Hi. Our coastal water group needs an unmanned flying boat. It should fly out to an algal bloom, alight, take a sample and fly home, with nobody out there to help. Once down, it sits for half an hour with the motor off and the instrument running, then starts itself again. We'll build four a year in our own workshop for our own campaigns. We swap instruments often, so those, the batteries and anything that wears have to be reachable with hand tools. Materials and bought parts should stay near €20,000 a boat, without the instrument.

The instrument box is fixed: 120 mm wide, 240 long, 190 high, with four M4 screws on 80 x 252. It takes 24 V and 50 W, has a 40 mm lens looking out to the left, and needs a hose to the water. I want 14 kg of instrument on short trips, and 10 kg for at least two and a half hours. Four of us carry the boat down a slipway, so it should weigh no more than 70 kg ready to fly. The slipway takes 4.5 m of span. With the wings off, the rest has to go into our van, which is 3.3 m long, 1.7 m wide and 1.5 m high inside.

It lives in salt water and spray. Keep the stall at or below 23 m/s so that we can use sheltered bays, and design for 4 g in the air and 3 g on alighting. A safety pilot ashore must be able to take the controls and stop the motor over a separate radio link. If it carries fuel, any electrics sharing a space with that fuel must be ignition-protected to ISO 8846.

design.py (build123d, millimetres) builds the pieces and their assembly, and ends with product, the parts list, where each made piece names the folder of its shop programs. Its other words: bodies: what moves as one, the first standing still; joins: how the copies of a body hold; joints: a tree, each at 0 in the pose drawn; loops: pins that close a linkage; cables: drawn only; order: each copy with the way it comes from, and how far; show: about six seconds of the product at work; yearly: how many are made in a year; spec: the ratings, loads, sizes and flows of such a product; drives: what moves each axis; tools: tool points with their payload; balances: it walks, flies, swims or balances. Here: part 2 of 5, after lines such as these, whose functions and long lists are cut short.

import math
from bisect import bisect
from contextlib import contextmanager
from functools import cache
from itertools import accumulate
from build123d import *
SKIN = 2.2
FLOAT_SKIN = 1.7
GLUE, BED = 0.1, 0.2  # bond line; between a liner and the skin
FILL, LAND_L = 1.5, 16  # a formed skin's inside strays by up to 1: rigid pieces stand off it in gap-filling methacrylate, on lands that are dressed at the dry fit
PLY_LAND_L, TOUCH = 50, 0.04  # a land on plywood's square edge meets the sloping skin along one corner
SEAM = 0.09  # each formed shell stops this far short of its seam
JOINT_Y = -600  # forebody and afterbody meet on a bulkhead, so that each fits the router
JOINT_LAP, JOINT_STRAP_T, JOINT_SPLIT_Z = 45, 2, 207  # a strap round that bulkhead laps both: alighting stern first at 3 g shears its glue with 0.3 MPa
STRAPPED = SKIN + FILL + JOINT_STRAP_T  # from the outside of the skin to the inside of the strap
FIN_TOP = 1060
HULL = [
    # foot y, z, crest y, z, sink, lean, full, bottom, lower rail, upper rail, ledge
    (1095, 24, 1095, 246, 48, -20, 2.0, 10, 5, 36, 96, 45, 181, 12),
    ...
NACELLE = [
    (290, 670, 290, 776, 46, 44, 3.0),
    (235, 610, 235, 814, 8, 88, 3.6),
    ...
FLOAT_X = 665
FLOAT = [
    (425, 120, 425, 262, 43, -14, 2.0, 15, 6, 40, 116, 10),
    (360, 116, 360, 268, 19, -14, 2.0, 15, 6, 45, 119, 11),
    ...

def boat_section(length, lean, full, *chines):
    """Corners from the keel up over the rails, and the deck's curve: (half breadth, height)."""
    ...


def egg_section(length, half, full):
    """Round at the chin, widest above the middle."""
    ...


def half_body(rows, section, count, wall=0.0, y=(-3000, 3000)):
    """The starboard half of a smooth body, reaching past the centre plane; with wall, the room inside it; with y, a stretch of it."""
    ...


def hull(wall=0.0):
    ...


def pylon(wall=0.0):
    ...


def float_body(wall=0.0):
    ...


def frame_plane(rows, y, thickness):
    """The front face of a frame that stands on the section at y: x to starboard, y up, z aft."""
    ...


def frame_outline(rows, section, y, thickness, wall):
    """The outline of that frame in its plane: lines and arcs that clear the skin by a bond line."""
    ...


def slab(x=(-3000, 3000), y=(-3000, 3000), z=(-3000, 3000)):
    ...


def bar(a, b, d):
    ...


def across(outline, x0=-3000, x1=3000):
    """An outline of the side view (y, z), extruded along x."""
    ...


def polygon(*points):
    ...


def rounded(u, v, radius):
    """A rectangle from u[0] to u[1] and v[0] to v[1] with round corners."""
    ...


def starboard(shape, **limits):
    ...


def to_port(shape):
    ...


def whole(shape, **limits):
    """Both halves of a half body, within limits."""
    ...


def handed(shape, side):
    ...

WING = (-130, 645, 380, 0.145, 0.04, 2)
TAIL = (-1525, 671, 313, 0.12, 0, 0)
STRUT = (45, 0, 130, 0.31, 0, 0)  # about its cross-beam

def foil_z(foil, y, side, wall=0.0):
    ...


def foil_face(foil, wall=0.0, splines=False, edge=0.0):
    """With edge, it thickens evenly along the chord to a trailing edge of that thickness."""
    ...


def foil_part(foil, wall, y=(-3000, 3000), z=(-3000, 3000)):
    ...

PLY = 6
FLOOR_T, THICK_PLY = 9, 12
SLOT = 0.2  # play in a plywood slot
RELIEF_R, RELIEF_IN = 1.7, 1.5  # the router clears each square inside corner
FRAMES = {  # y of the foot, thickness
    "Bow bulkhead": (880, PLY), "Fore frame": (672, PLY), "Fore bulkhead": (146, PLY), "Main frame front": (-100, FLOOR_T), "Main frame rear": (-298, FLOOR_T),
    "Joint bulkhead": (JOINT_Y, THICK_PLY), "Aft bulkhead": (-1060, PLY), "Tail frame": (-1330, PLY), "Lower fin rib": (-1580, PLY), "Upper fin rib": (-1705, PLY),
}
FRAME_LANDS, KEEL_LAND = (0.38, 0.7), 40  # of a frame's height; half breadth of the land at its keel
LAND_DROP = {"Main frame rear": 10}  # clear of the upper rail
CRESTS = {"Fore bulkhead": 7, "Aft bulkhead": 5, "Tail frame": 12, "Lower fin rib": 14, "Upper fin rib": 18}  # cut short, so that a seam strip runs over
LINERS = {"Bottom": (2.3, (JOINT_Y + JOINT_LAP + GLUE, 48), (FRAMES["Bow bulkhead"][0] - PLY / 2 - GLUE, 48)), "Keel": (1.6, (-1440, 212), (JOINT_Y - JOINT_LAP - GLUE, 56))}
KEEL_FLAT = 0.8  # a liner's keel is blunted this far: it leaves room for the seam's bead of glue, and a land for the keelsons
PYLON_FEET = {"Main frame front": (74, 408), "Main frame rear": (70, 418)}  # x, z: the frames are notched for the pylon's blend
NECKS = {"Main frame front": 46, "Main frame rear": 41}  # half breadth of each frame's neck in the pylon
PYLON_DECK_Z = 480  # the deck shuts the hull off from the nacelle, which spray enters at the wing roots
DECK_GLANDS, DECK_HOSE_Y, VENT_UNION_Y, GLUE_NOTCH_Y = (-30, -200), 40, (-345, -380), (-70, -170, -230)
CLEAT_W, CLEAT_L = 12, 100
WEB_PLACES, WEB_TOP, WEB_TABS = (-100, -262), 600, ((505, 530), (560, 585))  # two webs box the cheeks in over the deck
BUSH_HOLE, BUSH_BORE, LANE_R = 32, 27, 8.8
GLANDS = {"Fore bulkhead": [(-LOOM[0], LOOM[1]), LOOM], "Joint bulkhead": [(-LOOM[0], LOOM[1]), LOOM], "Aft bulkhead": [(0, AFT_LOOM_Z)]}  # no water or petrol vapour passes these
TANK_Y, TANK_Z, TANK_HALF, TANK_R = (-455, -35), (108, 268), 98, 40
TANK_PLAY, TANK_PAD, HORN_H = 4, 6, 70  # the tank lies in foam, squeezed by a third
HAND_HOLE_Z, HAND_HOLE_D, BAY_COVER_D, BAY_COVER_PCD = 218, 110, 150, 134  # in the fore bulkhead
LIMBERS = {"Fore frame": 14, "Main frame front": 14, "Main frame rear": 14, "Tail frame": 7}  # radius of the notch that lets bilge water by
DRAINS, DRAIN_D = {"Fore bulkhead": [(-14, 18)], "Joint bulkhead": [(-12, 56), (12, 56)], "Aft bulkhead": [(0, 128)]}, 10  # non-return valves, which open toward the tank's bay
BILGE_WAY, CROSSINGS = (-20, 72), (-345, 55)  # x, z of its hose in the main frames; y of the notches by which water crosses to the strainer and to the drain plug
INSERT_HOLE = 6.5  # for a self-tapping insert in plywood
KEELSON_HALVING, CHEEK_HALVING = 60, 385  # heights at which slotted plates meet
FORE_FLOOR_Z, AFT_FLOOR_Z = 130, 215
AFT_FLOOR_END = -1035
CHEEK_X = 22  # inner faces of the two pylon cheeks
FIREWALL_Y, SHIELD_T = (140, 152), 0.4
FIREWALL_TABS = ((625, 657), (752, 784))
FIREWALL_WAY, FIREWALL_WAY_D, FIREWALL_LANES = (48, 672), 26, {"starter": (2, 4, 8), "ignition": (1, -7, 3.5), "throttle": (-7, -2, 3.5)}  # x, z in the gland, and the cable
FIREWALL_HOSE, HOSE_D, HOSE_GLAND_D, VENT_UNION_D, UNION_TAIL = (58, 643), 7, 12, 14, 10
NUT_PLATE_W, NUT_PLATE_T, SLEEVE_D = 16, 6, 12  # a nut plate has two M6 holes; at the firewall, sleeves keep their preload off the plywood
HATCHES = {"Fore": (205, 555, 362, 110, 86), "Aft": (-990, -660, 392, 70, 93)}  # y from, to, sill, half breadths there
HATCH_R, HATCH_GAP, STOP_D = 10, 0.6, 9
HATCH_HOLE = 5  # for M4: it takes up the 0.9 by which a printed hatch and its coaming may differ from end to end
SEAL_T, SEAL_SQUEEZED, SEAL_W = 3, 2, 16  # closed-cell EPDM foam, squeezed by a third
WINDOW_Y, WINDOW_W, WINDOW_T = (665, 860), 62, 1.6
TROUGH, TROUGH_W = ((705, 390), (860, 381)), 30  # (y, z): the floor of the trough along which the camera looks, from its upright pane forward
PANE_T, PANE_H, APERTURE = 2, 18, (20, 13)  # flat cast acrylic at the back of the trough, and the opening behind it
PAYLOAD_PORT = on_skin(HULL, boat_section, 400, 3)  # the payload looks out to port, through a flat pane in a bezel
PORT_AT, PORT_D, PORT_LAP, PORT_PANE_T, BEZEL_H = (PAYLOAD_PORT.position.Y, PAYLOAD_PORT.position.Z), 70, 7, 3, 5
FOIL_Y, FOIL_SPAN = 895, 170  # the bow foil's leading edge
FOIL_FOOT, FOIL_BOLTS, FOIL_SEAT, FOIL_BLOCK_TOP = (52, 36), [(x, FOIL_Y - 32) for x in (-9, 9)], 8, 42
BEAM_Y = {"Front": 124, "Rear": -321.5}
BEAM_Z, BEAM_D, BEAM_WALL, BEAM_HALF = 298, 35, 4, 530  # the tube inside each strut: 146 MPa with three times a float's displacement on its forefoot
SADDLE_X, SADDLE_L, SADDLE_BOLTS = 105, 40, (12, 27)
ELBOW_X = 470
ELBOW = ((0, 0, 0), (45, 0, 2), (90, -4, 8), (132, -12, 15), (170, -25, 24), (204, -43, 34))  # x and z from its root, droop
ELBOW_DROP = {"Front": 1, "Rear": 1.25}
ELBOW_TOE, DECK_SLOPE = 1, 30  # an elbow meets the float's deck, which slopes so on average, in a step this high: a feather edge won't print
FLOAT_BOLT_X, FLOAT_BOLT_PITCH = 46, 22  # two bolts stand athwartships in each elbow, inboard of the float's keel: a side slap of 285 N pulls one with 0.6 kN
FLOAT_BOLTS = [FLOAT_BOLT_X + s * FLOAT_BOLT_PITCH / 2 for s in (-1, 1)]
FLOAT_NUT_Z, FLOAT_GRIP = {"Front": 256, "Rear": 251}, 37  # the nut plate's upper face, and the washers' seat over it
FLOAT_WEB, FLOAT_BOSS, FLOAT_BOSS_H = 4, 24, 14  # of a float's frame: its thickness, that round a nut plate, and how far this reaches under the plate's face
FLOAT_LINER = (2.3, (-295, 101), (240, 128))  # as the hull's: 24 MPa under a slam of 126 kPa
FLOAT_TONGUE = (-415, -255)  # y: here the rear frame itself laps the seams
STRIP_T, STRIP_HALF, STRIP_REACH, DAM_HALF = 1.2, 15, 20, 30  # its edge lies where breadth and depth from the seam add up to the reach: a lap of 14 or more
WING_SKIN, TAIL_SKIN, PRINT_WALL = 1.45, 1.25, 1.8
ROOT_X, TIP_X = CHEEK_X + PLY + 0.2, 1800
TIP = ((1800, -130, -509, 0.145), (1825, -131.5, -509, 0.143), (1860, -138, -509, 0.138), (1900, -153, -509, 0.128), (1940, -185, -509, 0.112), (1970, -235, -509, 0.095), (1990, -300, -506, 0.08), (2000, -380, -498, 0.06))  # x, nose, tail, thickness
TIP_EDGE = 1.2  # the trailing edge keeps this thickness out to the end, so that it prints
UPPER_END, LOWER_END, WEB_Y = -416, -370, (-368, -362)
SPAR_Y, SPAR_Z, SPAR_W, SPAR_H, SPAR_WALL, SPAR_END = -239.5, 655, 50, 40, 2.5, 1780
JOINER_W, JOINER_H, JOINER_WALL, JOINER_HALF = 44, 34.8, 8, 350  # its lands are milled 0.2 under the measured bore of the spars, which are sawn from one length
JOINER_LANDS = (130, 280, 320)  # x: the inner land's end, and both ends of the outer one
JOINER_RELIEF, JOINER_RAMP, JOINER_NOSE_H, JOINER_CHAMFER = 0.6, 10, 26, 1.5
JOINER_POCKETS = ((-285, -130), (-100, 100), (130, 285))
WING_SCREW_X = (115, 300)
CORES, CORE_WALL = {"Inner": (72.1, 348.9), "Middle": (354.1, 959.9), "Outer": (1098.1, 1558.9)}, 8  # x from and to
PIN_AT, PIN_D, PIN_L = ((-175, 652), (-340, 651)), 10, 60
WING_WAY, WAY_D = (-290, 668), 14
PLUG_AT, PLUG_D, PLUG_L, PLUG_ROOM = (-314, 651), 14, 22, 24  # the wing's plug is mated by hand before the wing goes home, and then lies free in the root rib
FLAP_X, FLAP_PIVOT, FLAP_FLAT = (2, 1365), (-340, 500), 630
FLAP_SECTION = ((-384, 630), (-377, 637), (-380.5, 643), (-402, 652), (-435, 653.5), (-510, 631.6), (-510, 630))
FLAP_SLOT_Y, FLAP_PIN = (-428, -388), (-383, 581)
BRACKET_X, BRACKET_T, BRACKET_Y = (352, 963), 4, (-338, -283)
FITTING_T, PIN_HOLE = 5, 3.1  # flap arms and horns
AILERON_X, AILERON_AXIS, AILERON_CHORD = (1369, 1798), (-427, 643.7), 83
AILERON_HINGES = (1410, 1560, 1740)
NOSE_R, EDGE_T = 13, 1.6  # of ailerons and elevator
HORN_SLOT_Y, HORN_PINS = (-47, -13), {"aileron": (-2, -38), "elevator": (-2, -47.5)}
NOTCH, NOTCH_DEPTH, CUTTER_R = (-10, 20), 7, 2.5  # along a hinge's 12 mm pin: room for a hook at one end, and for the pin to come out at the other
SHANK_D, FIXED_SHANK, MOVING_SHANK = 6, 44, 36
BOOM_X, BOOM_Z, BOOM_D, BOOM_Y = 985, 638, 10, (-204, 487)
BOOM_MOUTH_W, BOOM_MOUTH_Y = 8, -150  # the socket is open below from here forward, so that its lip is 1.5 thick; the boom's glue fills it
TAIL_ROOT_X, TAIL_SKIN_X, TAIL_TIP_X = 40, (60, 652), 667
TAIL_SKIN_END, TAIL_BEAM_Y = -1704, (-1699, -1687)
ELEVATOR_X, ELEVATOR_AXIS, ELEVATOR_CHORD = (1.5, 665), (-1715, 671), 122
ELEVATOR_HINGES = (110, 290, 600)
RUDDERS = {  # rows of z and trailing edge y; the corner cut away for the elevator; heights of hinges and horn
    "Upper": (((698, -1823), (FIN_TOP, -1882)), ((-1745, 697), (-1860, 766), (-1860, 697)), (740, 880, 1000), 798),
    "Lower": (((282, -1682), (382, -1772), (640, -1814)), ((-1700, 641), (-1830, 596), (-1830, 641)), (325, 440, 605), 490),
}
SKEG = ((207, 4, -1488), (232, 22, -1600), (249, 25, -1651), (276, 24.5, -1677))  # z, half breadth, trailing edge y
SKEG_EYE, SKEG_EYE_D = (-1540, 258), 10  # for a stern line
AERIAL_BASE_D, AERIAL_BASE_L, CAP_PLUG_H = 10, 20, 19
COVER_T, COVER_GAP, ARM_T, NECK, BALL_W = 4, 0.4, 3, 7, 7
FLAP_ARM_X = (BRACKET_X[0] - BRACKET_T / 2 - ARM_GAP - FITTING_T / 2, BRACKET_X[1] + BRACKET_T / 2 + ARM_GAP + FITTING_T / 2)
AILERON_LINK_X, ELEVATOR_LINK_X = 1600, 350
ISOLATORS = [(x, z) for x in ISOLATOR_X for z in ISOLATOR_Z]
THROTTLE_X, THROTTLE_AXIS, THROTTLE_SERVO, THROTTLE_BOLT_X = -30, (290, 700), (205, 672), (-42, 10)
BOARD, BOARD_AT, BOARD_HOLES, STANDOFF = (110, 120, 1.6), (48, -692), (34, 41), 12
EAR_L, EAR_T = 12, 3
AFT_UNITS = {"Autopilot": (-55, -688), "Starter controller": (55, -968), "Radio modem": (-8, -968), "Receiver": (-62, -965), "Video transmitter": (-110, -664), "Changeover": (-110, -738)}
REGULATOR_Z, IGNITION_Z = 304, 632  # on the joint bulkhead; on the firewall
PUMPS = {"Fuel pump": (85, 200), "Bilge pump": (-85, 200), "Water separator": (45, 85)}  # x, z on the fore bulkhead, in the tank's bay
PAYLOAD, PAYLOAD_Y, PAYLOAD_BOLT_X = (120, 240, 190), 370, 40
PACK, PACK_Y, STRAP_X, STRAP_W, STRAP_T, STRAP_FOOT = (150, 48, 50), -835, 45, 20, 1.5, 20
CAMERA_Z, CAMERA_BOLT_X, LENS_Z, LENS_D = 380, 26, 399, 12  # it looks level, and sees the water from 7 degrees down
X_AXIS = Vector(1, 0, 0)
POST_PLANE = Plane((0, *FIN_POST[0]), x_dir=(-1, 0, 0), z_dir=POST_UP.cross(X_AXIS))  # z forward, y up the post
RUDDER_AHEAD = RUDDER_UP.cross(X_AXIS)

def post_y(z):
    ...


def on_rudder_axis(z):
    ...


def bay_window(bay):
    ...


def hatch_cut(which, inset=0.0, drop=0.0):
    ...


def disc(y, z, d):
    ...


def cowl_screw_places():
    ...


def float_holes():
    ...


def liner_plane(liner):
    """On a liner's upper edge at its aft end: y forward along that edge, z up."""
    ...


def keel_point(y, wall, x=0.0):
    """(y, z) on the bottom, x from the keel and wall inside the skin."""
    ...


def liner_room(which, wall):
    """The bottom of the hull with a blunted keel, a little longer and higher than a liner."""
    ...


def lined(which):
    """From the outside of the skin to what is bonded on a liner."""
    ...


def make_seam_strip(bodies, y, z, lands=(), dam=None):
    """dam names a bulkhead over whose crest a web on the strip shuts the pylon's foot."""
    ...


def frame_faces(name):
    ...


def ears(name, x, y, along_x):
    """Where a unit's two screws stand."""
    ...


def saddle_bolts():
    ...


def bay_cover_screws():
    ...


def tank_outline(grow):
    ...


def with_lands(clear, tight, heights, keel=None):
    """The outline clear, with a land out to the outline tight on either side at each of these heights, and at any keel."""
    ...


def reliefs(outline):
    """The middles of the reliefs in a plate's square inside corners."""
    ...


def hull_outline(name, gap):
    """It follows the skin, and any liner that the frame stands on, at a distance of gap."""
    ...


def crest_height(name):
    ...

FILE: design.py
def frame_blank(name):
    """The keel is the datum: each frame stands on it, and has its play at the sides and the crest."""
    if name == "Joint bulkhead":
        return frame_outline(HULL, boat_section, *FRAMES[name], STRAPPED)
    tight = hull_outline(name, TOUCH)
    foot, height = tight.bounding_box().min.Y, tight.bounding_box().size.Y
    with BuildSketch() as blank:
        add(with_lands(hull_outline(name, FILL), tight, [foot + f * height - LAND_DROP.get(name, 0) for f in FRAME_LANDS], foot))
        if name in CRESTS:
            with Locations((0, crest_height(name))):
                Rectangle(200, 40, align=(Align.CENTER, Align.MIN), mode=Mode.SUBTRACT)
    return blank.sketch


def make_frame(name):
    y, t = FRAMES[name]
    plane, outline = frame_plane(HULL, y, t), frame_blank(name)
    with BuildPart() as frame:
        with BuildSketch() as plate:
            add(outline)
            if name == "Bow bulkhead":
                with Locations((0, 300)):
                    Circle(12, mode=Mode.SUBTRACT)  # for pouring the foam
            if name == "Fore frame":
                add(rounded((-62, 62), (165, 325), 40), mode=Mode.SUBTRACT)
                with Locations((-CAMERA_BOLT_X, CAMERA_Z), (CAMERA_BOLT_X, CAMERA_Z)):
                    Circle(2.25, mode=Mode.SUBTRACT)
            if name in GLANDS or name in NECKS:
                with Locations(*GLANDS.get(name, GLANDS["Joint bulkhead"])):
                    Circle(BUSH_HOLE / 2 + 0.1, mode=Mode.SUBTRACT)
            if name in ("Fore bulkhead", "Main frame rear"):
                with Locations(*saddle_bolts()):
                    Circle(2.75, mode=Mode.SUBTRACT)
            if name == "Fore bulkhead":
                with Locations((0, HAND_HOLE_Z)):
                    Circle(HAND_HOLE_D / 2, mode=Mode.SUBTRACT)
                with Locations(*bay_cover_screws()):
                    Circle(INSERT_HOLE / 2, mode=Mode.SUBTRACT)
                with Locations(*[at for pump, middle in PUMPS.items() for at in ears(pump, *middle, False)]):
                    Circle(2.25, mode=Mode.SUBTRACT)
            if name == "Joint bulkhead":
                with Locations(*ears("Servo regulator", 0, REGULATOR_Z, True)):
                    Circle(INSERT_HOLE / 2, mode=Mode.SUBTRACT)
            if name in NECKS:
                with Locations((0, PYLON_DECK_Z - GLUE)):
                    Rectangle(2 * NECKS[name], 80, align=(Align.CENTER, Align.MAX))
                with Locations(*[(s * PYLON_FEET[name][0], PYLON_FEET[name][1]) for s in (-1, 1)]):
                    Circle(14, mode=Mode.SUBTRACT)
                add(tank_outline(TANK_PLAY), mode=Mode.SUBTRACT)
                with Locations((0, KEELSON_HALVING)):
                    Rectangle(PLY + SLOT, 100, align=(Align.CENTER, Align.MAX), mode=Mode.SUBTRACT)
                with Locations(*[(s * (CHEEK_X + PLY / 2), CHEEK_HALVING) for s in (-1, 1)]):
                    Rectangle(PLY + SLOT, 300, align=(Align.CENTER, Align.MIN), mode=Mode.SUBTRACT)
                with Locations(*reliefs(plate.sketch)):
                    Circle(RELIEF_R, mode=Mode.SUBTRACT)
                with Locations(BILGE_WAY):
                    Circle(WAY_D / 2 + 0.1, mode=Mode.SUBTRACT)
            foot, crest = outline.bounding_box().min.Y, outline.bounding_box().max.Y
            if name in LIMBERS:
                with Locations((0, foot)):
                    Circle(LIMBERS[name], mode=Mode.SUBTRACT)
            if name in DRAINS:
                with Locations(*DRAINS[name]):
                    Circle(DRAIN_D / 2 + 0.1, mode=Mode.SUBTRACT)
            if name == "Tail frame":
                with Locations((0, (foot + crest) / 2)):
                    SlotOverall(crest - foot - 85, 44, rotation=90, mode=Mode.SUBTRACT)
            if name.endswith("rib"):
                end = (THICK_PLY + 3 - POST_PLANE.to_local_coords(plane.offset(t / 2).origin).Z) / plane.y_dir.dot(POST_PLANE.z_dir)
                with Locations((0, end)):
                    Rectangle(200, 400, align=(Align.CENTER, Align.MAX), mode=Mode.SUBTRACT)
                with Locations((0, (end + crest) / 2)):
                    SlotOverall(crest - end - 50, 20, rotation=90, mode=Mode.SUBTRACT)
        extrude(amount=t, dir=(0, 0, 1))
    return frame.part


def keel_arcs(y0, y1, count):
    """Three points (y, z) for each arc of a keelson's edge, which is bonded on the bottom liner."""
    points = []
    for k in range(2 * count + 1):
        y = y0 + (y1 - y0) * k / (2 * count)
        points.append((y, max(keel_point(y, lined("Bottom"), PLY / 2).Y, keel_point(y, lined("Bottom")).Y + KEEL_FLAT)))
    return [points[k:k + 3] for k in range(0, 2 * count, 2)]


def make_main_keelson():
    y0, y1, top = frame_faces("Joint bulkhead")[1], frame_faces("Fore bulkhead")[0], TANK_Z[0] - TANK_PLAY
    t0, t1, horn = TANK_Y[0] - TANK_PLAY, TANK_Y[1] + TANK_PLAY, top + HORN_H
    over_strap = [keel_point(y, STRAPPED + FILL, PLY / 2) for y in (y0, JOINT_Y + JOINT_LAP)]
    with BuildPart() as keelson:
        with BuildSketch() as plate:
            with BuildLine():
                keel = [ThreePointArc(*points) for points in keel_arcs(JOINT_Y + JOINT_LAP + 10, y1, 6)]
                Polyline(keel[-1] @ 1, (y1, top), (t1 + 60, top), (t1 + 15, horn), (t1, horn), (t1, top), (t0, top), (t0, horn), (t0 - 15, horn), (t0 - 60, top), (y0, top), (y0, over_strap[0].Y), over_strap[1], keel[0] @ 0)
            make_face()
            with Locations(*[(FRAMES[name][0], KEELSON_HALVING) for name in NECKS]):
                Rectangle(FLOOR_T + SLOT, 100, align=(Align.CENTER, Align.MIN), mode=Mode.SUBTRACT)
            with Locations((-380, 64), (-200, 58), (50, 60)):
                SlotOverall(110, 40, mode=Mode.SUBTRACT)
            with Locations(*[keel_point(y, lined("Bottom")) for y in CROSSINGS]):
                Circle(12, mode=Mode.SUBTRACT)
            with Locations(*reliefs(plate.sketch)):
                Circle(RELIEF_R, mode=Mode.SUBTRACT)
        extrude(amount=PLY, dir=(0, 0, 1))
    return keelson.part


def make_fore_keelson():
    y0, y1 = frame_faces("Fore bulkhead")[1], frame_faces("Fore frame")[0]
    with BuildPart() as keelson:
        with BuildSketch():
            with BuildLine():
                keel = [ThreePointArc(*points) for points in keel_arcs(y0, y1, 4)]
                Polyline(keel[-1] @ 1, (y1, FORE_FLOOR_Z), (y0, FORE_FLOOR_Z), keel[0] @ 0)
            make_face()
            with Locations((235, 70), (400, 70), (565, 70)):
                SlotOverall(130, 62, mode=Mode.SUBTRACT)
            with Locations((y0 + 30, 6)):  # bilge water crosses to the valve
                Circle(12, mode=Mode.SUBTRACT)
        extrude(amount=PLY, dir=(0, 0, 1))
    return keelson.part


def make_tank_ring():
    with BuildPart() as ring:  # drawn before it is squeezed
        with BuildSketch():
            add(tank_outline(TANK_PLAY - GLUE))
            add(tank_outline(TANK_PLAY - GLUE - TANK_PAD), mode=Mode.SUBTRACT)
        extrude(amount=FLOOR_T, dir=(0, 0, 1))
    return ring.part


def make_tank_pad():
    with BuildPart() as pad:  # on a keelson's horn, drawn before it is squeezed
        with BuildSketch():
            Rectangle(2 * PLY, HORN_H - 20)
        extrude(amount=TANK_PAD)
    return pad.part


def make_bay_cover():
    """Shuts the hand hole, so that petrol vapour stays out of the payload's bay; z from the bulkhead's face."""
    with BuildPart() as cover:
        with BuildSketch(Plane.XY.offset(SEAL_SQUEEZED)):
            Circle(BAY_COVER_D / 2)
        extrude(amount=EAR_T)
        with BuildSketch(Plane.XY.offset(SEAL_SQUEEZED + EAR_T)):  # ribs
            Circle(HAND_HOLE_D / 2 + EAR_T)
            Circle(HAND_HOLE_D / 2, mode=Mode.SUBTRACT)
            with PolarLocations(0, 3, angular_range=180):
                Rectangle(HAND_HOLE_D + 1, EAR_T)
        extrude(amount=2 * EAR_T)
        with PolarLocations(BAY_COVER_PCD / 2, 6, 30):  # it is drawn down on these stops
            Cylinder(STOP_D / 2, SEAL_SQUEEZED, align=(Align.CENTER, Align.CENTER, Align.MIN))
            Hole(2.25)
    return cover.part


def make_bay_seal():
    with BuildPart() as seal:  # closed-cell nitrile, drawn before it is squeezed
        with BuildSketch():
            Circle(BAY_COVER_D / 2)
            Circle(HAND_HOLE_D / 2, mode=Mode.SUBTRACT)
            with PolarLocations(BAY_COVER_PCD / 2, 6, 30):
                Circle(STOP_D / 2 + SLOT, mode=Mode.SUBTRACT)
        extrude(amount=SEAL_T)
    return seal.part


def breadth(y, z):
    """Half of the room for a floor whose underside lies at z."""
    return min(max(point.X for point, _ in hull(SKIN + GLUE).find_intersection_points(Axis((0, y, height), X_AXIS))) for height in (z, z + FLOOR_T))


def floor_outline(y0, y1, z):
    ys, outlines = [y0 + (y1 - y0) * k / 12 for k in range(13)], []
    halves = [breadth(y, z) for y in ys]
    for gap in (FILL - GLUE, TOUCH - GLUE):
        side = [(half - gap, y) for half, y in zip(halves, ys)]
        arcs = [Edge.make_three_point_arc(*side[k:k + 3]) for k in range(0, 12, 2)]
        outlines.append(Face(Wire([*arcs, *(to_port(arc) for arc in arcs), *(Edge.make_line(p, (-p[0], p[1])) for p in (side[0], side[-1]))])))
    return with_lands(*outlines, ys[1::4])


PAYLOAD_BOLTS = [(x, PAYLOAD_Y + s * (PAYLOAD[1] + EAR_L) / 2) for x in (-PAYLOAD_BOLT_X, PAYLOAD_BOLT_X) for s in (-1, 1)]
STRAP_HALF, STRAP_BOLT = PACK[1] + STRAP_T / 2 + SLOT, PACK[1] + STRAP_T + 14
STRAP_BOLTS = [(x, PACK_Y + s * STRAP_BOLT) for x in (-STRAP_X, STRAP_X) for s in (-1, 1)]
AFT_BOLTS = {name: ears(name, *at, False) for name, at in AFT_UNITS.items()}
BOARD_BOLTS = [(BOARD_AT[0] + s * BOARD_HOLES[0], BOARD_AT[1] + t * BOARD_HOLES[1]) for s in (-1, 1) for t in (-1, 1)]


def make_fore_floor():
    with BuildPart() as floor:
        with BuildSketch():
            add(floor_outline(frame_faces("Fore bulkhead")[1], frame_faces("Fore frame")[0], FORE_FLOOR_Z))
            with Locations(*PAYLOAD_BOLTS):
                Circle(INSERT_HOLE / 2, mode=Mode.SUBTRACT)
            with Locations(*[(x, PAYLOAD_Y) for x in (-45, 45)]):
                SlotOverall(190, 50, rotation=90, mode=Mode.SUBTRACT)
            with Locations((45, 190), (-45, 190)):
                Circle(22, mode=Mode.SUBTRACT)
        extrude(amount=FLOOR_T, dir=(0, 0, 1))
    return floor.part


def make_aft_floor():
    with BuildPart() as floor:
        with BuildSketch():
            add(floor_outline(AFT_FLOOR_END, frame_faces("Joint bulkhead")[0], AFT_FLOOR_Z))
            with Locations(*[(s * (breadth(JOINT_Y - JOINT_LAP, AFT_FLOOR_Z) - STRAPPED + SKIN + 9), JOINT_Y) for s in (-1, 1)]):  # clear of the joint's strap
                RectangleRounded(20, 2 * JOINT_LAP + 6, 3, mode=Mode.SUBTRACT)
            with Locations(*STRAP_BOLTS, *[at for pair in AFT_BOLTS.values() for at in pair]):
                Circle(INSERT_HOLE / 2, mode=Mode.SUBTRACT)
            with Locations(*BOARD_BOLTS):
                Circle(1.7, mode=Mode.SUBTRACT)
            with Locations(AFT_UNITS["Autopilot"]):
                SlotOverall(84, 44, rotation=90, mode=Mode.SUBTRACT)
        extrude(amount=FLOOR_T, dir=(0, 0, 1))
    return floor.part


CHEEK_FOOT_Y = (-325, 5)


def make_cheek():
    (y0, y1), (aft, fore) = FIREWALL_Y, CHEEK_FOOT_Y
    tabs = [p for low, high in FIREWALL_TABS for p in ((y0, low), (y1, low), (y1, high), (y0, high))]
    with BuildPart() as cheek:
        with BuildSketch() as plate:
            add(polygon((aft, 335), (-75, 335), (-75, 400), (fore, 470), (fore, 600), (y0, 612), *tabs, (y0, 800), (-60, 785), (-240, 725), (-358, 668), (-358, 632), (-270, 632), (-270, 600), (aft, 490)))
            with Locations(*[(FRAMES[name][0], CHEEK_HALVING) for name in NECKS]):
                Rectangle(FLOOR_T + SLOT, 100, align=(Align.CENTER, Align.MAX), mode=Mode.SUBTRACT)
            for low, high in WEB_TABS:
                with Locations(*[(y, (low + high) / 2) for y in WEB_PLACES]):
                    Rectangle(PLY + SLOT, high - low + SLOT, mode=Mode.SUBTRACT)
            with Locations((SPAR_Y, SPAR_Z)):
                Rectangle(JOINER_W + SLOT, JOINER_H + SLOT, mode=Mode.SUBTRACT)
            with Locations(*PIN_AT):
                Circle(PIN_D / 2 + 0.1, mode=Mode.SUBTRACT)
            with Locations(PLUG_AT):
                Circle(PLUG_D / 2 + 0.1, mode=Mode.SUBTRACT)
            add([disc(-195, 410, 80), disc(-170, 550, 50), disc(20, 695, 80)], mode=Mode.SUBTRACT)
            with Locations(*reliefs(plate.sketch)):
                Circle(RELIEF_R, mode=Mode.SUBTRACT)
        extrude(amount=PLY, dir=(0, 0, 1))
    return cheek.part


def make_pylon_web():
    with BuildPart() as web:
        with BuildSketch() as plate:
            with Locations((0, WEB_TOP)):
                Rectangle(2 * CHEEK_X, WEB_TOP - PYLON_DECK_Z - PLY, align=(Align.CENTER, Align.MAX))
            for low, high in WEB_TABS:
                with Locations((0, (low + high) / 2)):
                    Rectangle(2 * (CHEEK_X + PLY), high - low)
            with Locations((0, PYLON_DECK_Z + PLY)):  # water runs aft to the scupper
                Circle(5, mode=Mode.SUBTRACT)
            with Locations(*reliefs(plate.sketch)):
                Circle(RELIEF_R, mode=Mode.SUBTRACT)
        extrude(amount=PLY, dir=(0, 0, 1))
    return web.part


def deck_outline(gap):
    """Arcs round the pylon's inside, where the deck's upper face meets it."""
    top = PYLON_DECK_Z + PLY
    side = starboard(pylon(SKIN + gap), z=(PYLON_DECK_Z, top)).faces().sort_by(Axis.Z)[-1].edges().sort_by(SortBy.LENGTH)[-1]
    spots = [side @ ((1 - math.cos(math.pi * k / 32)) / 2) - (0, 0, top) for k in range(33)]
    arcs = [Edge.make_three_point_arc(*spots[k:k + 3]) for k in range(0, 32, 2)]
    return Face(Wire([*arcs, *map(to_port, arcs)]))


def make_pylon_deck():
    with BuildPart() as deck:
        with BuildSketch() as plate:
            add(with_lands(deck_outline(FILL), deck_outline(TOUCH), [FRAMES[name][0] for name in NECKS]))
            with Locations(*[(s * (CHEEK_X + PLY / 2), sum(CHEEK_FOOT_Y) / 2) for s in (-1, 1)]):
                Rectangle(PLY + SLOT, CHEEK_FOOT_Y[1] - CHEEK_FOOT_Y[0] + SLOT, mode=Mode.SUBTRACT)
            with Locations(*reliefs(plate.sketch)):
                Circle(RELIEF_R, mode=Mode.SUBTRACT)
            with Locations(*[(s * (CHEEK_X + PLY / 2), y) for s in (-1, 1) for y in GLUE_NOTCH_Y]):  # glue is injected here
                Circle(PLY / 2 + RELIEF_R, mode=Mode.SUBTRACT)
            for ys, d in ((DECK_GLANDS, BUSH_HOLE), ([DECK_HOSE_Y], HOSE_GLAND_D), (VENT_UNION_Y, VENT_UNION_D)):
                with Locations(*[(0, y) for y in ys]):
                    Circle(d / 2 + 0.1, mode=Mode.SUBTRACT)
        extrude(amount=PLY, dir=(0, 0, 1))
    return deck.part


def make_cleat():
    """In the corners between cheeks and frames: lifting by a wing tip shears their glue with 0.7 MPa."""
    with BuildPart() as cleat:
        with BuildSketch(Plane.YZ):
            Rectangle(CLEAT_W, CLEAT_W)
        extrude(amount=CLEAT_L)
    return cleat.part


def make_doubler():
    """Inside a cheek, it spreads the joiner's load when the aircraft is lifted by a wing tip."""
    with BuildPart() as doubler:
        with BuildSketch() as plate:
            add(rounded((SPAR_Y - 36, PIN_AT[0][0] + 25), (SPAR_Z - 42, SPAR_Z + 45), 12))
            with Locations((SPAR_Y, SPAR_Z)):
                Rectangle(JOINER_W + SLOT, JOINER_H + SLOT, mode=Mode.SUBTRACT)
            with Locations(PIN_AT[0]):
                Circle(PIN_D / 2 + 0.1, mode=Mode.SUBTRACT)
            with Locations(*reliefs(plate.sketch)):
                Circle(RELIEF_R, mode=Mode.SUBTRACT)
        extrude(amount=FLOOR_T, dir=(0, 0, 1))
    return doubler.part


FIREWALL_PLANE = frame_plane(NACELLE, sum(FIREWALL_Y) / 2, THICK_PLY)
FIREWALL_INSERTS = [*((x, THROTTLE_SERVO[1]) for x in THROTTLE_BOLT_X), *ears("Ignition box", 0, IGNITION_Z, True)]


def firewall_pilots():
    """Start and direction of each cowl screw's pilot hole, in the firewall's own frame."""
    places = [FIREWALL_PLANE.location.inverse() * place for place in cowl_screw_places()]
    return [(Vector(s * p.position.X, p.position.Y, p.position.Z), -Vector(s * p.z_axis.direction.X, p.z_axis.direction.Y, p.z_axis.direction.Z)) for p in places for s in (1, -1)]


def mortises():
    sides = [(x - SLOT / 2, x + PLY + SLOT / 2) for x in (CHEEK_X, -CHEEK_X - PLY)]
    return [polygon((x0, low - SLOT / 2), (x1, low - SLOT / 2), (x1, high + SLOT / 2), (x0, high + SLOT / 2)) for x0, x1 in sides for low, high in FIREWALL_TABS]


def mortise_corners():
    return [(corner.X, corner.Y) for mortise in mortises() for corner in mortise.vertices()]


def make_firewall():
    clear, tight = (frame_outline(NACELLE, egg_section, sum(FIREWALL_Y) / 2, THICK_PLY, SKIN + gap - GLUE) for gap in (FILL, TOUCH))
    with BuildPart() as wall:
        with BuildSketch():
            add(with_lands(clear, tight, [place.position.Z for place in cowl_screw_places()]))
            add(mortises(), mode=Mode.SUBTRACT)
            with Locations(*mortise_corners()):
                Circle(1.5, mode=Mode.SUBTRACT)  # reliefs for the tabs' corners
            with Locations(*ISOLATORS):
                Circle(SLEEVE_D / 2 + 0.1, mode=Mode.SUBTRACT)
            with Locations(*FIREWALL_INSERTS):
                Circle(INSERT_HOLE / 2, mode=Mode.SUBTRACT)
            with Locations(FIREWALL_WAY):
                Circle(FIREWALL_WAY_D / 2, mode=Mode.SUBTRACT)
            with Locations(FIREWALL_HOSE):
                Circle(HOSE_GLAND_D / 2 + 0.1, mode=Mode.SUBTRACT)
        extrude(amount=THICK_PLY, dir=(0, 0, 1))
        add([bar(at, at + way * 24, 2.5) for at, way in firewall_pilots()], mode=Mode.SUBTRACT)
    return wall.part


def make_heat_shield():
    """Keeps the silencers' heat and any burning petrol off the plywood."""
    with BuildPart() as shield:
        with BuildSketch():
            add(frame_outline(NACELLE, egg_section, sum(FIREWALL_Y) / 2, THICK_PLY, SKIN + FILL))
            for places, d in ((ISOLATORS, 6.6), (FIREWALL_INSERTS, 8.4), ([FIREWALL_WAY], FIREWALL_WAY_D), ([FIREWALL_HOSE], HOSE_GLAND_D + SLOT)):
                with Locations(*places):
                    Circle(d / 2, mode=Mode.SUBTRACT)
        extrude(amount=SHIELD_T, dir=(0, 0, 1))
    return shield.part


def make_nut_plate(pitch):
    """Its two screws keep it from turning."""
    with BuildPart() as plate:
        with BuildSketch():
            RectangleRounded(pitch + NUT_PLATE_W, NUT_PLATE_W, 3)
            with GridLocations(pitch, 0, 2, 1):
                Circle(3, mode=Mode.SUBTRACT)  # M6
        extrude(amount=NUT_PLATE_T)
    return plate.part


def post_hinge_holes():
    """Start and direction of each hinge's hole, in the post's own frame."""
    way = POST_PLANE.to_local_coords(POST_PLANE.origin + RUDDER_AHEAD)
    starts = [POST_PLANE.to_local_coords(on_rudder_axis(z)) for rudder in RUDDERS.values() for z in rudder[2]]
    return [(at - way * (at.Z / way.Z + 1), way) for at in starts]


def make_fin_post():
    rooms = (whole(hull(SKIN + gap), y=(-1800, -1400), z=(190, FIN_TOP - CAP_PLUG_H)) for gap in (FILL, GLUE))
    clear, tight = (POST_PLANE.to_local_coords((room & Face.make_rect(200, 2000, POST_PLANE)).face()) for room in rooms)
    with BuildPart() as post:
        with BuildSketch():
            add(with_lands(clear, tight, [at.Y for at, _ in post_hinge_holes()]))
        extrude(amount=THICK_PLY, dir=(0, 0, 1))
        add([bar(at, at + way * 20, SHANK_D + 0.1) for at, way in post_hinge_holes()], mode=Mode.SUBTRACT)
    return post.part


def make_saddle():
    """Holds a cross-beam to its frame: z away from the frame, y up."""
    rise = frame_faces("Fore bulkhead")[0] - BEAM_Y["Front"]
    with BuildPart() as saddle:
        with BuildSketch(Plane.YZ):
            with Locations((0, rise)):
                Circle(BEAM_D / 2 + 4.5)
            Rectangle(200, 10, align=(Align.CENTER, Align.MAX), mode=Mode.SUBTRACT)
            Rectangle(BEAM_D + 9, rise, align=(Align.CENTER, Align.MIN))
            Rectangle(2 * SADDLE_BOLTS[1] + 12, 6, align=(Align.CENTER, Align.MIN))
            with Locations((0, rise)):
                Circle(BEAM_D / 2 + 0.2, mode=Mode.SUBTRACT)
        extrude(amount=SADDLE_L / 2, both=True)
        with GridLocations(2 * SADDLE_BOLTS[0], 2 * SADDLE_BOLTS[1], 2, 2):
            Hole(2.75)
    return saddle.part


# ---------------------------------------------------------------- hatches, window, bow foil, skeg
def hatch_ring(which, inset):
    y0, y1, _, b0, b1 = HATCHES[which]
    face = polygon((-b0 + inset, y0 + 6 + inset), (b0 - inset, y0 + 6 + inset), (b1 - inset, y1 - 6 - inset), (-b1 + inset, y1 - 6 - inset))
    return face.fillet_2d(10, face.vertices())


def hatch_screws(which):
    y0, y1, _, b0, b1 = HATCHES[which]
    return [(s * (b0 + (b1 - b0) * f - 5 - SEAL_W / 2), y0 + (y1 - y0) * f) for f in (0.12, 0.5, 0.88) for s in (-1, 1)]


def coaming_z(which):
    return HATCHES[which][2] + HATCH_GAP - SEAL_SQUEEZED


HATCH_SEAT = 7.5  # of the screws' heads, over the sill


def make_coaming(which):
    y0, y1, sill = HATCHES[which][:3]
    top = coaming_z(which)
    with BuildPart() as coaming:
        add(whole(hull(SKIN + FILL), y=(y0 - 6, y1 + 6), z=(top - 5, 520)))
        lands = (starboard(hull(SKIN + GLUE), y=(y0 - 6, y1 + 6), z=(top - 5, sill + LAND_L)) & slab(y=ends) for ends in ((y0 - 6, y0 + LAND_L), (y1 - LAND_L, y1 + 6)))
        add([handed(land.solid(), side) for land in lands for side in (1, -1)])
        add(across(hatch_cut(which, drop=sill - top)), mode=Mode.SUBTRACT)
        with Locations(*[(x, y, top - 7) for x, y in hatch_screws(which)]):
            Cylinder(5.5, 10)
        extrude(Plane.XY.offset(top) * hatch_ring(which, 5 + SEAL_W), 20, both=True, mode=Mode.SUBTRACT)
        with Locations(*[(x, y, top + SEAL_SQUEEZED) for x, y in hatch_screws(which)]):  # the hatch is drawn down on these stops
            Cylinder(STOP_D / 2, SEAL_SQUEEZED + 1, align=(Align.CENTER, Align.CENTER, Align.MAX))
            Hole(2.5, 10)
    return coaming.part


def make_hatch(which):
    y0, y1, sill = HATCHES[which][:3]
    with BuildPart() as room:
        add(whole(hull(SKIN), y=(y0 + 6, y1 - 6), z=(sill + 5, 520)))
        with Locations(*[(x, y, sill) for x, y in hatch_screws(which)]):
            Cylinder(6.5, 120, mode=Mode.SUBTRACT)
    with BuildPart() as hatch:
        add(whole(hull(), y=(y0 - 5, y1 + 5), z=(sill - 5, 520)))
        add(across(hatch_cut(which, HATCH_GAP)), mode=Mode.INTERSECT)
        add(room.part, mode=Mode.SUBTRACT)
        extrude(Plane.XY.offset(sill) * hatch_ring(which, 7 + SEAL_W), 6, both=True, mode=Mode.SUBTRACT)
        with Locations(*[(x, y, sill + 60) for x, y in hatch_screws(which)]):
            CounterBoreHole(HATCH_HOLE / 2, 4.3, 60 - HATCH_SEAT, 70)
    return hatch.part


def make_seal(which):
    with BuildPart() as seal:  # drawn before it is squeezed
        with BuildSketch():
            add(hatch_ring(which, 5))
            add(hatch_ring(which, 5 + SEAL_W), mode=Mode.SUBTRACT)
            with Locations(*hatch_screws(which)):
                Circle(STOP_D / 2 + SLOT, mode=Mode.SUBTRACT)
        extrude(amount=SEAL_T, dir=(0, 0, 1))
    return seal.part


def trough(wall=0.0):
    (y0, z0), (y1, z1) = TROUGH
    return across(polygon((y0 - wall, z0 - wall), (y1, z1 - wall), (y1, z0 + 40), (y0 - wall, z0 + 40)), -TROUGH_W / 2 - wall, TROUGH_W / 2 + wall)


def make_window_fairing():
    limits = dict(y=(WINDOW_Y[0] - 5, WINDOW_Y[1] + 5), z=(340, 500))
    with BuildPart() as under:  # the deck, but for the trough that hangs in its opening
        add(whole(hull(-GLUE), **limits))
        add(trough(WINDOW_T), mode=Mode.SUBTRACT)
    with BuildPart() as window:
        with BuildSketch(Plane.XY.offset(345)):
            with Locations((0, sum(WINDOW_Y) / 2)):
                SlotOverall(WINDOW_Y[1] - WINDOW_Y[0], WINDOW_W, rotation=90)
        extrude(amount=100)
        add(whole(hull(-GLUE - WINDOW_T), **limits), mode=Mode.INTERSECT)
        add([under.part, trough()], mode=Mode.SUBTRACT)
        with BuildSketch(Plane.XZ.offset(-TROUGH[0][0])):
            with Locations((0, LENS_Z)):
                SlotOverall(*APERTURE)
        extrude(amount=WINDOW_T + 1, mode=Mode.SUBTRACT)
    return window.part

def make_window():
    with BuildPart() as pane:
        with BuildSketch():
            RectangleRounded(TROUGH_W - 2 * SLOT, PANE_H - SLOT, 1)
        extrude(amount=PANE_T)
    return pane.part


def make_payload_window():
    with BuildPart() as pane:
        with BuildSketch():
            Circle(PORT_D / 2 + PORT_LAP)
        extrude(amount=PORT_PANE_T)
    return pane.part


def make_payload_bezel():
    rim = PORT_D / 2 + PORT_LAP + SLOT
    with BuildPart() as bezel:
        with Locations(PAYLOAD_PORT * Pos(0, 0, BEZEL_H)):
            Cone(rim + 12, rim + 3, 4 * BEZEL_H, align=(Align.CENTER, Align.CENTER, Align.MAX))
            CounterBoreHole(PORT_D / 2, rim, PORT_PANE_T, 4 * BEZEL_H)
        add(starboard(hull(-GLUE), y=(PORT_AT[0] - PORT_D, PORT_AT[0] + PORT_D), z=(PORT_AT[1] - PORT_D, PORT_AT[1] + PORT_D)), mode=Mode.SUBTRACT)
    return to_port(bezel.part)


def make_bow_foil():
    with BuildPart() as foil:
        add(across(foil_face((FOIL_Y, 5.5, 70, 0.15, 0, 0)), -FOIL_SPAN / 2, FOIL_SPAN / 2))
        with BuildSketch(Plane.XY.offset(4.5)):  # its foot under the keel
            with Locations((0, FOIL_BOLTS[0][1])):
                SlotOverall(*FOIL_FOOT, rotation=90)
        extrude(amount=20)
        add(whole(hull(-GLUE), y=(FOIL_Y - 80, FOIL_Y + 10), z=(-10, 60)), mode=Mode.SUBTRACT)
        with Locations(*[Plane((x, y, 0), z_dir=(0, 0, -1)) for x, y in FOIL_BOLTS]):
            CounterBoreHole(3.3, 6.3, FOIL_SEAT, 30)
    return foil.part


def make_foil_block():
    """Inside the liner, it takes the bow foil's two screws; their inserts pull against a shoulder."""
    with BuildPart() as block:
        add(liner_room("Bottom", lined("Bottom")) & slab(y=(FOIL_Y - 65, LINERS["Bottom"][2][0]), z=(0, FOIL_BLOCK_TOP)))
        with Locations(*[(x, y, FOIL_BLOCK_TOP) for x, y in FOIL_BOLTS]):
            CounterBoreHole(3.1, 3.5, 12, 30)
    return block.part


def make_skeg():
    with BuildPart() as skeg:
        for z, half, tail in SKEG:
            with BuildSketch(Plane.XY.offset(z)):
                add(polygon((-half, post_y(z) - GLUE), (-1, tail), (1, tail), (half, post_y(z) - GLUE)))
        loft(ruled=True)
        add(across(disc(*SKEG_EYE, SKEG_EYE_D)), mode=Mode.SUBTRACT)
    return skeg.part


# ---------------------------------------------------------------- floats and struts
@cache
def float_shell():
    with BuildPart() as shell:
        add(float_body() & slab((SEAM, 500)))
        add(float_body(FLOAT_SKIN), mode=Mode.SUBTRACT)
    return shell.part


def make_float_half(side, inboard):
    """side: the way that this half faces. The half toward the hull has the holes for bolts, drain plugs and vents."""
    with BuildPart() as half:
        add(float_shell())
        if inboard:
            add([bar((x, y, FLOAT_NUT_Z[which]), (x, y, FLOAT_NUT_Z[which] + FLOAT_GRIP), 6.6) for x in FLOAT_BOLTS for which, y in BEAM_Y.items()], mode=Mode.SUBTRACT)
            for place, d in float_holes():
                with Locations(place):
                    Cylinder(d / 2, 10, mode=Mode.SUBTRACT)
    return handed(half.part, side)


@cache
def float_liner_room(wall):
    """The bottom of a float, a little longer and higher than its liner."""
    _, aft, fore = FLOAT_LINER
    return whole(half_body(FLOAT, boat_section, 36, wall, (aft[0] - 150, fore[0] + 90)), y=(aft[0] - 20, fore[0] + 20), z=(0, fore[1] + 20))


def make_float_liner():
    wall, aft, fore = FLOAT_LINER
    with BuildPart() as liner:
        add(float_liner_room(FLOAT_SKIN + BED))
        add(float_liner_room(FLOAT_SKIN + BED + wall), mode=Mode.SUBTRACT)
        add(liner_plane(FLOAT_LINER) * slab(y=(1, math.dist(aft, fore)), z=(-100, 0)), mode=Mode.INTERSECT)
    return liner.part


def make_float_frame(which):
    """A watertight divider. Its head lies against the skin under the elbow, and is a roof over the nut plate; one frame serves both floats."""
    y, nut = BEAM_Y[which], FLOAT_NUT_Z[which]
    reach = (FLOAT_BOLT_PITCH + NUT_PLATE_W) / 2 + SLOT
    with BuildPart() as frame:
        add(whole(float_body(FLOAT_SKIN + GLUE), y=(y - FLOAT_BOSS / 2, y + FLOAT_BOSS / 2), z=(nut - FLOAT_BOSS_H, 320)))
        add([slab((reach + 5 - FLOAT_BOLT_X, FLOAT_BOLT_X - reach - 5), sorted((y + s * FLOAT_WEB, y + s * FLOAT_BOSS))) for s in (-1, 1)], mode=Mode.SUBTRACT)
        add(whole(float_body(FLOAT_SKIN + FILL), y=(y - FLOAT_WEB / 2, y + FLOAT_WEB / 2), z=(0, nut)))
        if y > FLOAT_LINER[1][0]:  # it stands on the liner
            add(liner_plane(FLOAT_LINER) * slab(z=(-100, 2)) - float_liner_room(FLOAT_SKIN + BED + FLOAT_LINER[0] + GLUE), mode=Mode.SUBTRACT)
        else:
            add(make_seam_strip((float_body,), FLOAT_TONGUE, (0, 320)))
            add(whole(float_body(FLOAT_SKIN + 2 * GLUE), y=(y - FLOAT_WEB / 2, y + FLOAT_WEB / 2)) & slab((-STRIP_HALF - 2, STRIP_HALF + 2)))
        for s in (-1, 1):
            add(slab((s * FLOAT_BOLT_X - reach, s * FLOAT_BOLT_X + reach), (y - NUT_PLATE_W / 2 - GLUE, y + FLOAT_BOSS), (nut - NUT_PLATE_T - 2 * SLOT, nut)), mode=Mode.SUBTRACT)
            add([bar((s * x, y, nut - FLOAT_BOSS_H + 4), (s * x, y, nut + FLOAT_GRIP), 6.6) for x in FLOAT_BOLTS], mode=Mode.SUBTRACT)
    return frame.part


def make_cross_beam():
    with BuildPart() as beam:
        with BuildSketch(Plane.YZ):
            Circle(BEAM_D / 2)
            Circle(BEAM_D / 2 - BEAM_WALL, mode=Mode.SUBTRACT)
        extrude(amount=BEAM_HALF, both=True)
    return beam.part


@cache
def strut_solid(which):
    y = BEAM_Y[which]
    foil = (STRUT[0] + y, BEAM_Z, *STRUT[2:])
    with BuildPart() as strut:
        add(across(foil_face(foil), 120, ELBOW_X))
        add(across(foil_face(foil, PRINT_WALL), 110, ELBOW_X + 5), mode=Mode.SUBTRACT)
        add([bar((x, y, BEAM_Z), (x + 25, y, BEAM_Z), BEAM_D + 4) for x in (165, ELBOW_X - 25)])
        add(bar((100, y, BEAM_Z), (ELBOW_X + 5, y, BEAM_Z), BEAM_D + 0.4), mode=Mode.SUBTRACT)
        add(starboard(hull(-GLUE), y=(y - 120, y + 80), z=(250, 350)), mode=Mode.SUBTRACT)
    return strut.part


def make_strut(which, side):
    return handed(strut_solid(which), side)


@cache
def elbow_solid(which):
    y, drop, seat = BEAM_Y[which], ELBOW_DROP[which], FLOAT_NUT_Z[which] + FLOAT_GRIP
    planes = [Plane((ELBOW_X + GLUE + x, y, BEAM_Z + z * drop), x_dir=(0, 1, 0), z_dir=X_AXIS.rotate(Axis.Y, droop)) for x, z, droop in ELBOW]
    with BuildPart() as room:
        loft([plane * foil_face(STRUT, PRINT_WALL + 0.4, splines=True) for plane in (planes[0].offset(-1), *planes[1:3])])
        add(slab((0, 3000), (y - BEAM_D / 2 - 3, y + BEAM_D / 2 + 3)), mode=Mode.SUBTRACT)  # solid round the beam, and on to the bolts
    with BuildPart() as elbow:
        loft([plane * foil_face(STRUT, splines=True) for plane in planes])
        add(room.part, mode=Mode.SUBTRACT)
        add(bar((ELBOW_X - 5, y, BEAM_Z), (BEAM_HALF + 2, y, BEAM_Z), BEAM_D + 0.4), mode=Mode.SUBTRACT)
        off_deck = Vector(0, 0, 1).rotate(Axis.Y, -DECK_SLOPE)
        add(Pos(X_AXIS * FLOAT_X + off_deck * ELBOW_TOE) * whole(float_body(-GLUE), y=(y - 120, y + 80), z=(180, 350)), mode=Mode.SUBTRACT)
        sole = min(elbow.faces(), key=lambda face: face.distance_to((FLOAT_X - FLOAT_BOLT_X, y, FLOAT_NUT_Z[which] + FLOAT_GRIP / 2)))
        extrude(sole, ELBOW_TOE, dir=-off_deck)
        with Locations(*[(FLOAT_X - x, y, seat + 40) for x in FLOAT_BOLTS]):
            CounterBoreHole(3.3, 9.3, 40, 40 + FLOAT_GRIP)
    return elbow.part


def make_elbow(which, side):
    return handed(elbow_solid(which), side)


# ---------------------------------------------------------------- wing
def skin_section(foil, wall, side, end):
    """One skin in the side view: from the nose back to y = end."""
    z = (foil[1] + SEAM, 3000) if side > 0 else (0, foil[1] - SEAM)
    return (foil_part(foil, 0, (end, 3000), z) - foil_face(foil, wall)).face()


def make_upper_skin():
    with BuildPart() as skin:
        add(across(skin_section(WING, WING_SKIN, 1, UPPER_END), ROOT_X, TIP_X))
    return skin.part


def lower_skin_cuts(side):
    """What is routed out of the lower skin, in plan, as on the starboard wing."""
    slots = [rounded((x - 3.5, x + 3.5), (BRACKET_Y[0] - 4, BRACKET_Y[1] + 4), 3) for x in BRACKET_X]
    boom = rounded((BOOM_X - 8, BOOM_X + 8), (WING[0] - 40, WING[0] + 20), 4)
    return [*slots, *(disc(x, SPAR_Y, 13) for x in WING_SCREW_X), *[boom] * (side > 0)]


def make_lower_skin(side):
    with BuildPart() as skin:
        add(across(skin_section(WING, WING_SKIN, -1, LOWER_END), ROOT_X, TIP_X))
        add([Solid.extrude(cut, (0, 0, 700)) for cut in lower_skin_cuts(side)], mode=Mode.SUBTRACT)
        add([bay_window("flap"), bay_window("aileron")], mode=Mode.SUBTRACT)
    return handed(skin.part, side)


def make_spar():
    with BuildPart() as spar:  # about its middle, so that one piece serves both wings
        with BuildSketch(Plane.YZ):
            Rectangle(SPAR_W, SPAR_H)
            Rectangle(SPAR_W - 2 * SPAR_WALL, SPAR_H - 2 * SPAR_WALL, mode=Mode.SUBTRACT)
        extrude(amount=SPAR_END - ROOT_X)
        with Locations(*[(x - ROOT_X, 0, -SPAR_H / 2) for x in WING_SCREW_X]):
            Hole(3.3, 5)
    return spar.part


def joiner_face():
    """Seen from ahead: two lands for each spar with a relief between them, and a tapered nose."""
    inner, begin, end = JOINER_LANDS
    land, relief = JOINER_H / 2, JOINER_H / 2 - JOINER_RELIEF
    top = [(inner, land), (inner + JOINER_RAMP, relief), (begin - JOINER_RAMP, relief), (begin, land), (end, land), (JOINER_HALF, JOINER_NOSE_H / 2)]
    half = [(x, -z) for x, z in top] + top[::-1]
    return polygon(*half, *((-x, -z) for x, z in half))


def joiner_pockets():
    return [rounded(x, (JOINER_WALL - JOINER_H / 2, JOINER_H / 2 - JOINER_WALL), 8.5) for x in JOINER_POCKETS]


def make_joiner():
    """An I-beam: 155 MPa at 4 g."""
    with BuildPart() as joiner:
        with BuildSketch(Plane.XZ):
            add(joiner_face())
        extrude(amount=JOINER_W / 2, both=True)
        chamfer(joiner.faces().filter_by(Plane.XZ).edges(), JOINER_CHAMFER)
        for web in (Plane.XZ.offset(JOINER_WALL / 2), Plane.XZ.offset(-JOINER_W / 2)):
            with BuildSketch(web):
                add(joiner_pockets())
            extrude(amount=(JOINER_W - JOINER_WALL) / 2, mode=Mode.SUBTRACT)
        with Locations(*[Plane((s * x, 0, -JOINER_H / 2), z_dir=(0, 0, -1)) for x in WING_SCREW_X for s in (-1, 1)]):
            Hole(3, JOINER_WALL + 2)  # M6
            Hole(2.5, JOINER_WALL + 6)
    return joiner.part


def rib_outline():
    with BuildSketch() as rib:
        add(foil_part(WING, WING_SKIN + GLUE, (WEB_Y[1], 0)))
        with Locations((SPAR_Y, SPAR_Z)):
            Rectangle(SPAR_W + 0.3, SPAR_H + 0.3, mode=Mode.SUBTRACT)
        with Locations(*PIN_AT):
            Circle(PIN_D / 2 + 0.1, mode=Mode.SUBTRACT)
        with Locations(WING_WAY):
            Circle(WAY_D / 2 + 0.1, mode=Mode.SUBTRACT)
        add([disc(-197, 654, 20), disc(*PLUG_AT, PLUG_ROOM)], mode=Mode.SUBTRACT)
    return rib.sketch


def make_wing_rib():
    with BuildPart() as rib:
        with BuildSketch() as plate:
            add(rib_outline())
            with Locations(*reliefs(plate.sketch)):
                Circle(RELIEF_R, mode=Mode.SUBTRACT)
        extrude(amount=PLY, dir=(0, 0, 1))
    return rib.part


def core_section(nose_only=False):
    """It straddles the spar and is bonded to both skins all over, so that they can't buckle; the leads run in its rear cell."""
    aft, fore = SPAR_Y - SPAR_W / 2 - GLUE, SPAR_Y + SPAR_W / 2 + GLUE
    with BuildSketch() as core:
        add(foil_part(WING, WING_SKIN + GLUE, (aft + 1 if nose_only else WEB_Y[1] + GLUE, 0)))
        add(polygon((aft, 0), (fore, 0), (fore, SPAR_Z + SPAR_H / 2 + GLUE), (aft, SPAR_Z + SPAR_H / 2 + GLUE)), mode=Mode.SUBTRACT)
        for y in ((fore + CORE_WALL, WING[0] - 2.5 * CORE_WALL), (WEB_Y[1] + CORE_WALL, aft - CORE_WALL)):
            cell = polygon(*between_skins(WING, WING_SKIN + CORE_WALL, y))
            add(cell.fillet_2d(5, cell.vertices()), mode=Mode.SUBTRACT)
        add(disc(*WING_WAY, WAY_D), mode=Mode.SUBTRACT)
    return core.sketch.face()


def make_core(span, nose_only=False):
    with BuildPart() as core:
        add(across(core_section(nose_only), *span))
    return core.part


def make_flap_bracket():
    """A rib whose leg hangs through the skin and carries the flap's pivot."""
    y, z = FLAP_PIVOT
    with BuildPart() as bracket:
        with BuildSketch():
            add(rib_outline())
            add(polygon((y - 11, z), (y + 11, z - 1), (BRACKET_Y[1], 627), (BRACKET_Y[1], 634), (BRACKET_Y[0], 634), (BRACKET_Y[0], 627)))
            with Locations(FLAP_PIVOT):
                Circle(11.5)
                Circle(2.05, mode=Mode.SUBTRACT)
        extrude(amount=BRACKET_T, dir=(0, 0, 1))
    return bracket.part


def between_skins(foil, wall, y):
    return [(y[0], foil_z(foil, y[0], -1, wall)), (y[1], foil_z(foil, y[1], -1, wall)), (y[1], foil_z(foil, y[1], 1, wall)), (y[0], foil_z(foil, y[0], 1, wall))]


WEB_SECTION = between_skins(WING, WING_SKIN + GLUE, WEB_Y)
BEAM_ENDS = (AILERON_AXIS[0] + NOSE_R + 2, LOWER_END - GLUE)
AILERON_BEAM = between_skins(WING, 0, BEAM_ENDS)[:2] + between_skins(WING, WING_SKIN + GLUE, BEAM_ENDS)[2:]
TAIL_BEAM = between_skins(TAIL, TAIL_SKIN + GLUE, TAIL_BEAM_Y)


def make_rear_web():
    with BuildPart() as web:
        add(across(polygon(*WEB_SECTION), ROOT_X, TIP_X))
    return web.part


def make_hinge_beam(section, span, axis, hinges, side):
    """The strip behind a wing or tailplane in which the hinges' fixed shanks are bonded."""
    with BuildPart() as beam:
        add(across(polygon(*section), *span))
        add([bar((x, *axis), (x, axis[0] + FIXED_SHANK + 2, axis[1]), SHANK_D + 0.1) for x in hinges], mode=Mode.SUBTRACT)
    return handed(beam.part, side)


def tip_face(row, wall=0.0):
    x, nose, tail, thick = row
    return Plane.YZ.offset(x + GLUE * (x == TIP_X)) * foil_face((nose, WING[1] - (WING[0] - nose) * math.tan(math.radians(WING[5])), nose - tail, thick, *WING[4:]), wall, True, TIP_EDGE)


@cache
def wing_tip_solid():
    with BuildPart() as tip:
        loft([tip_face(row) for row in TIP])
        loft([tip_face((TIP_X + 3, *TIP[0][1:]), PRINT_WALL + 0.4), *(tip_face(row, PRINT_WALL + 0.4) for row in TIP[1:5])], mode=Mode.SUBTRACT)
        add(across(foil_part(WING, WING_SKIN + GLUE, (WEB_Y[1] + 0.5, 0)), TIP_X - 14, TIP_X + 1))  # its spigot
        add(across(foil_part(WING, WING_SKIN + GLUE + 2.5, (WEB_Y[1] + 3, 0)), TIP_X - 20, TIP_X + 6), mode=Mode.SUBTRACT)
    return tip.part


def make_wing_tip(side):
    return handed(wing_tip_solid(), side)


def make_centre_fairing():
    """Closes the wing between the two roots, behind the cheeks."""
    with BuildPart() as fairing:
        add(across(foil_part(WING, 0, (UPPER_END, -358 - GLUE)), 0.2 - ROOT_X, ROOT_X - 0.2))
        add(across(foil_part(WING, 2, (-500, LOWER_END)) + polygon((-500, 600), (LOWER_END, 600), (LOWER_END, 640), (-500, 640))), mode=Mode.SUBTRACT)
        add(slab((GLUE - CHEEK_X, CHEEK_X - GLUE), (-360, -348), (636, 664)))
    return fairing.part


def make_boom_socket():
    with BuildPart() as socket:
        add(across(foil_part(WING, WING_SKIN + GLUE, (BOOM_Y[0] + 6, 0)), BOOM_X - 11, BOOM_X + 11))
        add(across(foil_part(WING, 0, (WING[0] - 36, 0), (0, WING[1] - GLUE)), BOOM_X - 7.7, BOOM_X + 7.7))
        add(bar((BOOM_X, BOOM_Y[0], BOOM_Z), (BOOM_X, 0, BOOM_Z), BOOM_D + 0.2), mode=Mode.SUBTRACT)
        with BuildSketch(Plane.XY.offset(BOOM_Z)):
            add(rounded((BOOM_X - BOOM_MOUTH_W / 2, BOOM_X + BOOM_MOUTH_W / 2), (BOOM_MOUTH_Y, 0), 2))
        extrude(amount=-2 * BOOM_D, mode=Mode.SUBTRACT)
    return socket.part


def flap_face():
    p = FLAP_SECTION
    return Face(Wire([Edge.make_three_point_arc(*p[:3]), Edge.make_three_point_arc(*p[2:5]), *(Edge.make_line(a, b) for a, b in zip(p[4:], (*p[5:], p[0])))]))


HORN_OFFSET = (FITTING_T - ARM_T) / 2  # one face of a horn lies in line with the servo's arm


def fitting_slot(x, y):
    return rounded((x - FITTING_T / 2 - 0.15, x + FITTING_T / 2 + 0.15), y, CUTTER_R)


def flap_cuts():
    return [fitting_slot(x, FLAP_SLOT_Y) for x in FLAP_ARM_X]


def make_flap(side):
    """Drawn stowed."""
    with BuildPart() as flap:
        add(across(flap_face(), *FLAP_X))
        add([Solid.extrude(cut, (0, 0, 700)) for cut in flap_cuts()], mode=Mode.SUBTRACT)
    return handed(flap.part, side)


def make_fitting(section, slot, flat, eye, eye_r, bore, pins=()):
    """A flap arm or horn: a tab that fills the slot, and a blade down to the eye."""
    y0, y1 = slot[0] + CUTTER_R, slot[1] - CUTTER_R
    out = (Vector((y0 + y1) / 2, flat) - Vector(eye)).normalized().rotate(Axis.Z, 90) * (eye_r - 0.3)
    with BuildPart() as fitting:
        with BuildSketch():
            add(section & polygon((y0, flat - 1), (y1, flat - 1), (y1, flat + 50), (y0, flat + 50)))
            add(polygon((y0, flat + 1), (y0, flat - GLUE), (y0 - 5, flat - GLUE), Vector(eye) + out, Vector(eye) - out, (y1 + 5, flat - GLUE), (y1, flat - GLUE), (y1, flat + 1)))
            with Locations(eye):
                Circle(eye_r)
                Circle(bore / 2, mode=Mode.SUBTRACT)
            for pin in pins:
                add(disc(*pin, PIN_HOLE), mode=Mode.SUBTRACT)
        extrude(amount=FITTING_T, dir=(0, 0, 1))
    return fitting.part


def wedge_face(chord):
    """An aileron's or elevator's section about its hinge line, lying on its flat underside."""
    tail = Vector(-chord, EDGE_T - NOSE_R)
    touch = tail.normalized().rotate(Axis.Z, -math.degrees(math.acos(NOSE_R / tail.length))) * NOSE_R
    return Face(Wire([Edge.make_three_point_arc((0, -NOSE_R), (NOSE_R, 0), touch), Edge.make_line(touch, tail), Edge.make_line(tail, (-chord, -NOSE_R)), Edge.make_line((-chord, -NOSE_R), (0, -NOSE_R))]))


def wedge_droop(chord):
    """By how much its centre line falls when it lies so."""
    return math.degrees(math.atan((NOSE_R - EDGE_T / 2) / chord))


def wedge_cuts(hinges, link_x):
    return [fitting_slot(link_x + HORN_OFFSET, HORN_SLOT_Y), *(rounded((x + NOTCH[0], x + NOTCH[1]), (-NOTCH_DEPTH, NOSE_R + 10), 3) for x in hinges)]


def wedge_aft(chord):
    return Vector(0, -1, 0).rotate(Axis.X, wedge_droop(chord))


def make_wedge(chord, span, hinges, link_x, side):
    with BuildPart() as surface:
        add(across(wedge_face(chord), *span))
        add([Solid.extrude(Pos(0, 0, -20) * cut, (0, 0, 40)) for cut in wedge_cuts(hinges, link_x)], mode=Mode.SUBTRACT)
        add([bar((x, 0, 0), Vector(x, 0, 0) + wedge_aft(chord) * (MOVING_SHANK + 2), SHANK_D + 0.1) for x in hinges], mode=Mode.SUBTRACT)
    return handed(surface.part, side)


def make_aileron(side):
    return make_wedge(AILERON_CHORD, AILERON_X, AILERON_HINGES, AILERON_LINK_X, side)


def make_elevator(side):
    return make_wedge(ELEVATOR_CHORD, ELEVATOR_X, ELEVATOR_HINGES, ELEVATOR_LINK_X, side)


def make_aileron_beam(side):
    return make_hinge_beam(AILERON_BEAM, (AILERON_X[0], TIP_X), AILERON_AXIS, AILERON_HINGES, side)


def make_tail_beam():
    return make_hinge_beam(TAIL_BEAM, TAIL_SKIN_X, ELEVATOR_AXIS, ELEVATOR_HINGES, 1)


def make_flap_arm():
    return make_fitting(flap_face(), FLAP_SLOT_Y, FLAP_FLAT, FLAP_PIVOT, 10, 7, [FLAP_PIN])


def make_horn(kind, chord):
    return make_fitting(wedge_face(chord), HORN_SLOT_Y, -NOSE_R, HORN_PINS[kind], 6, PIN_HOLE)
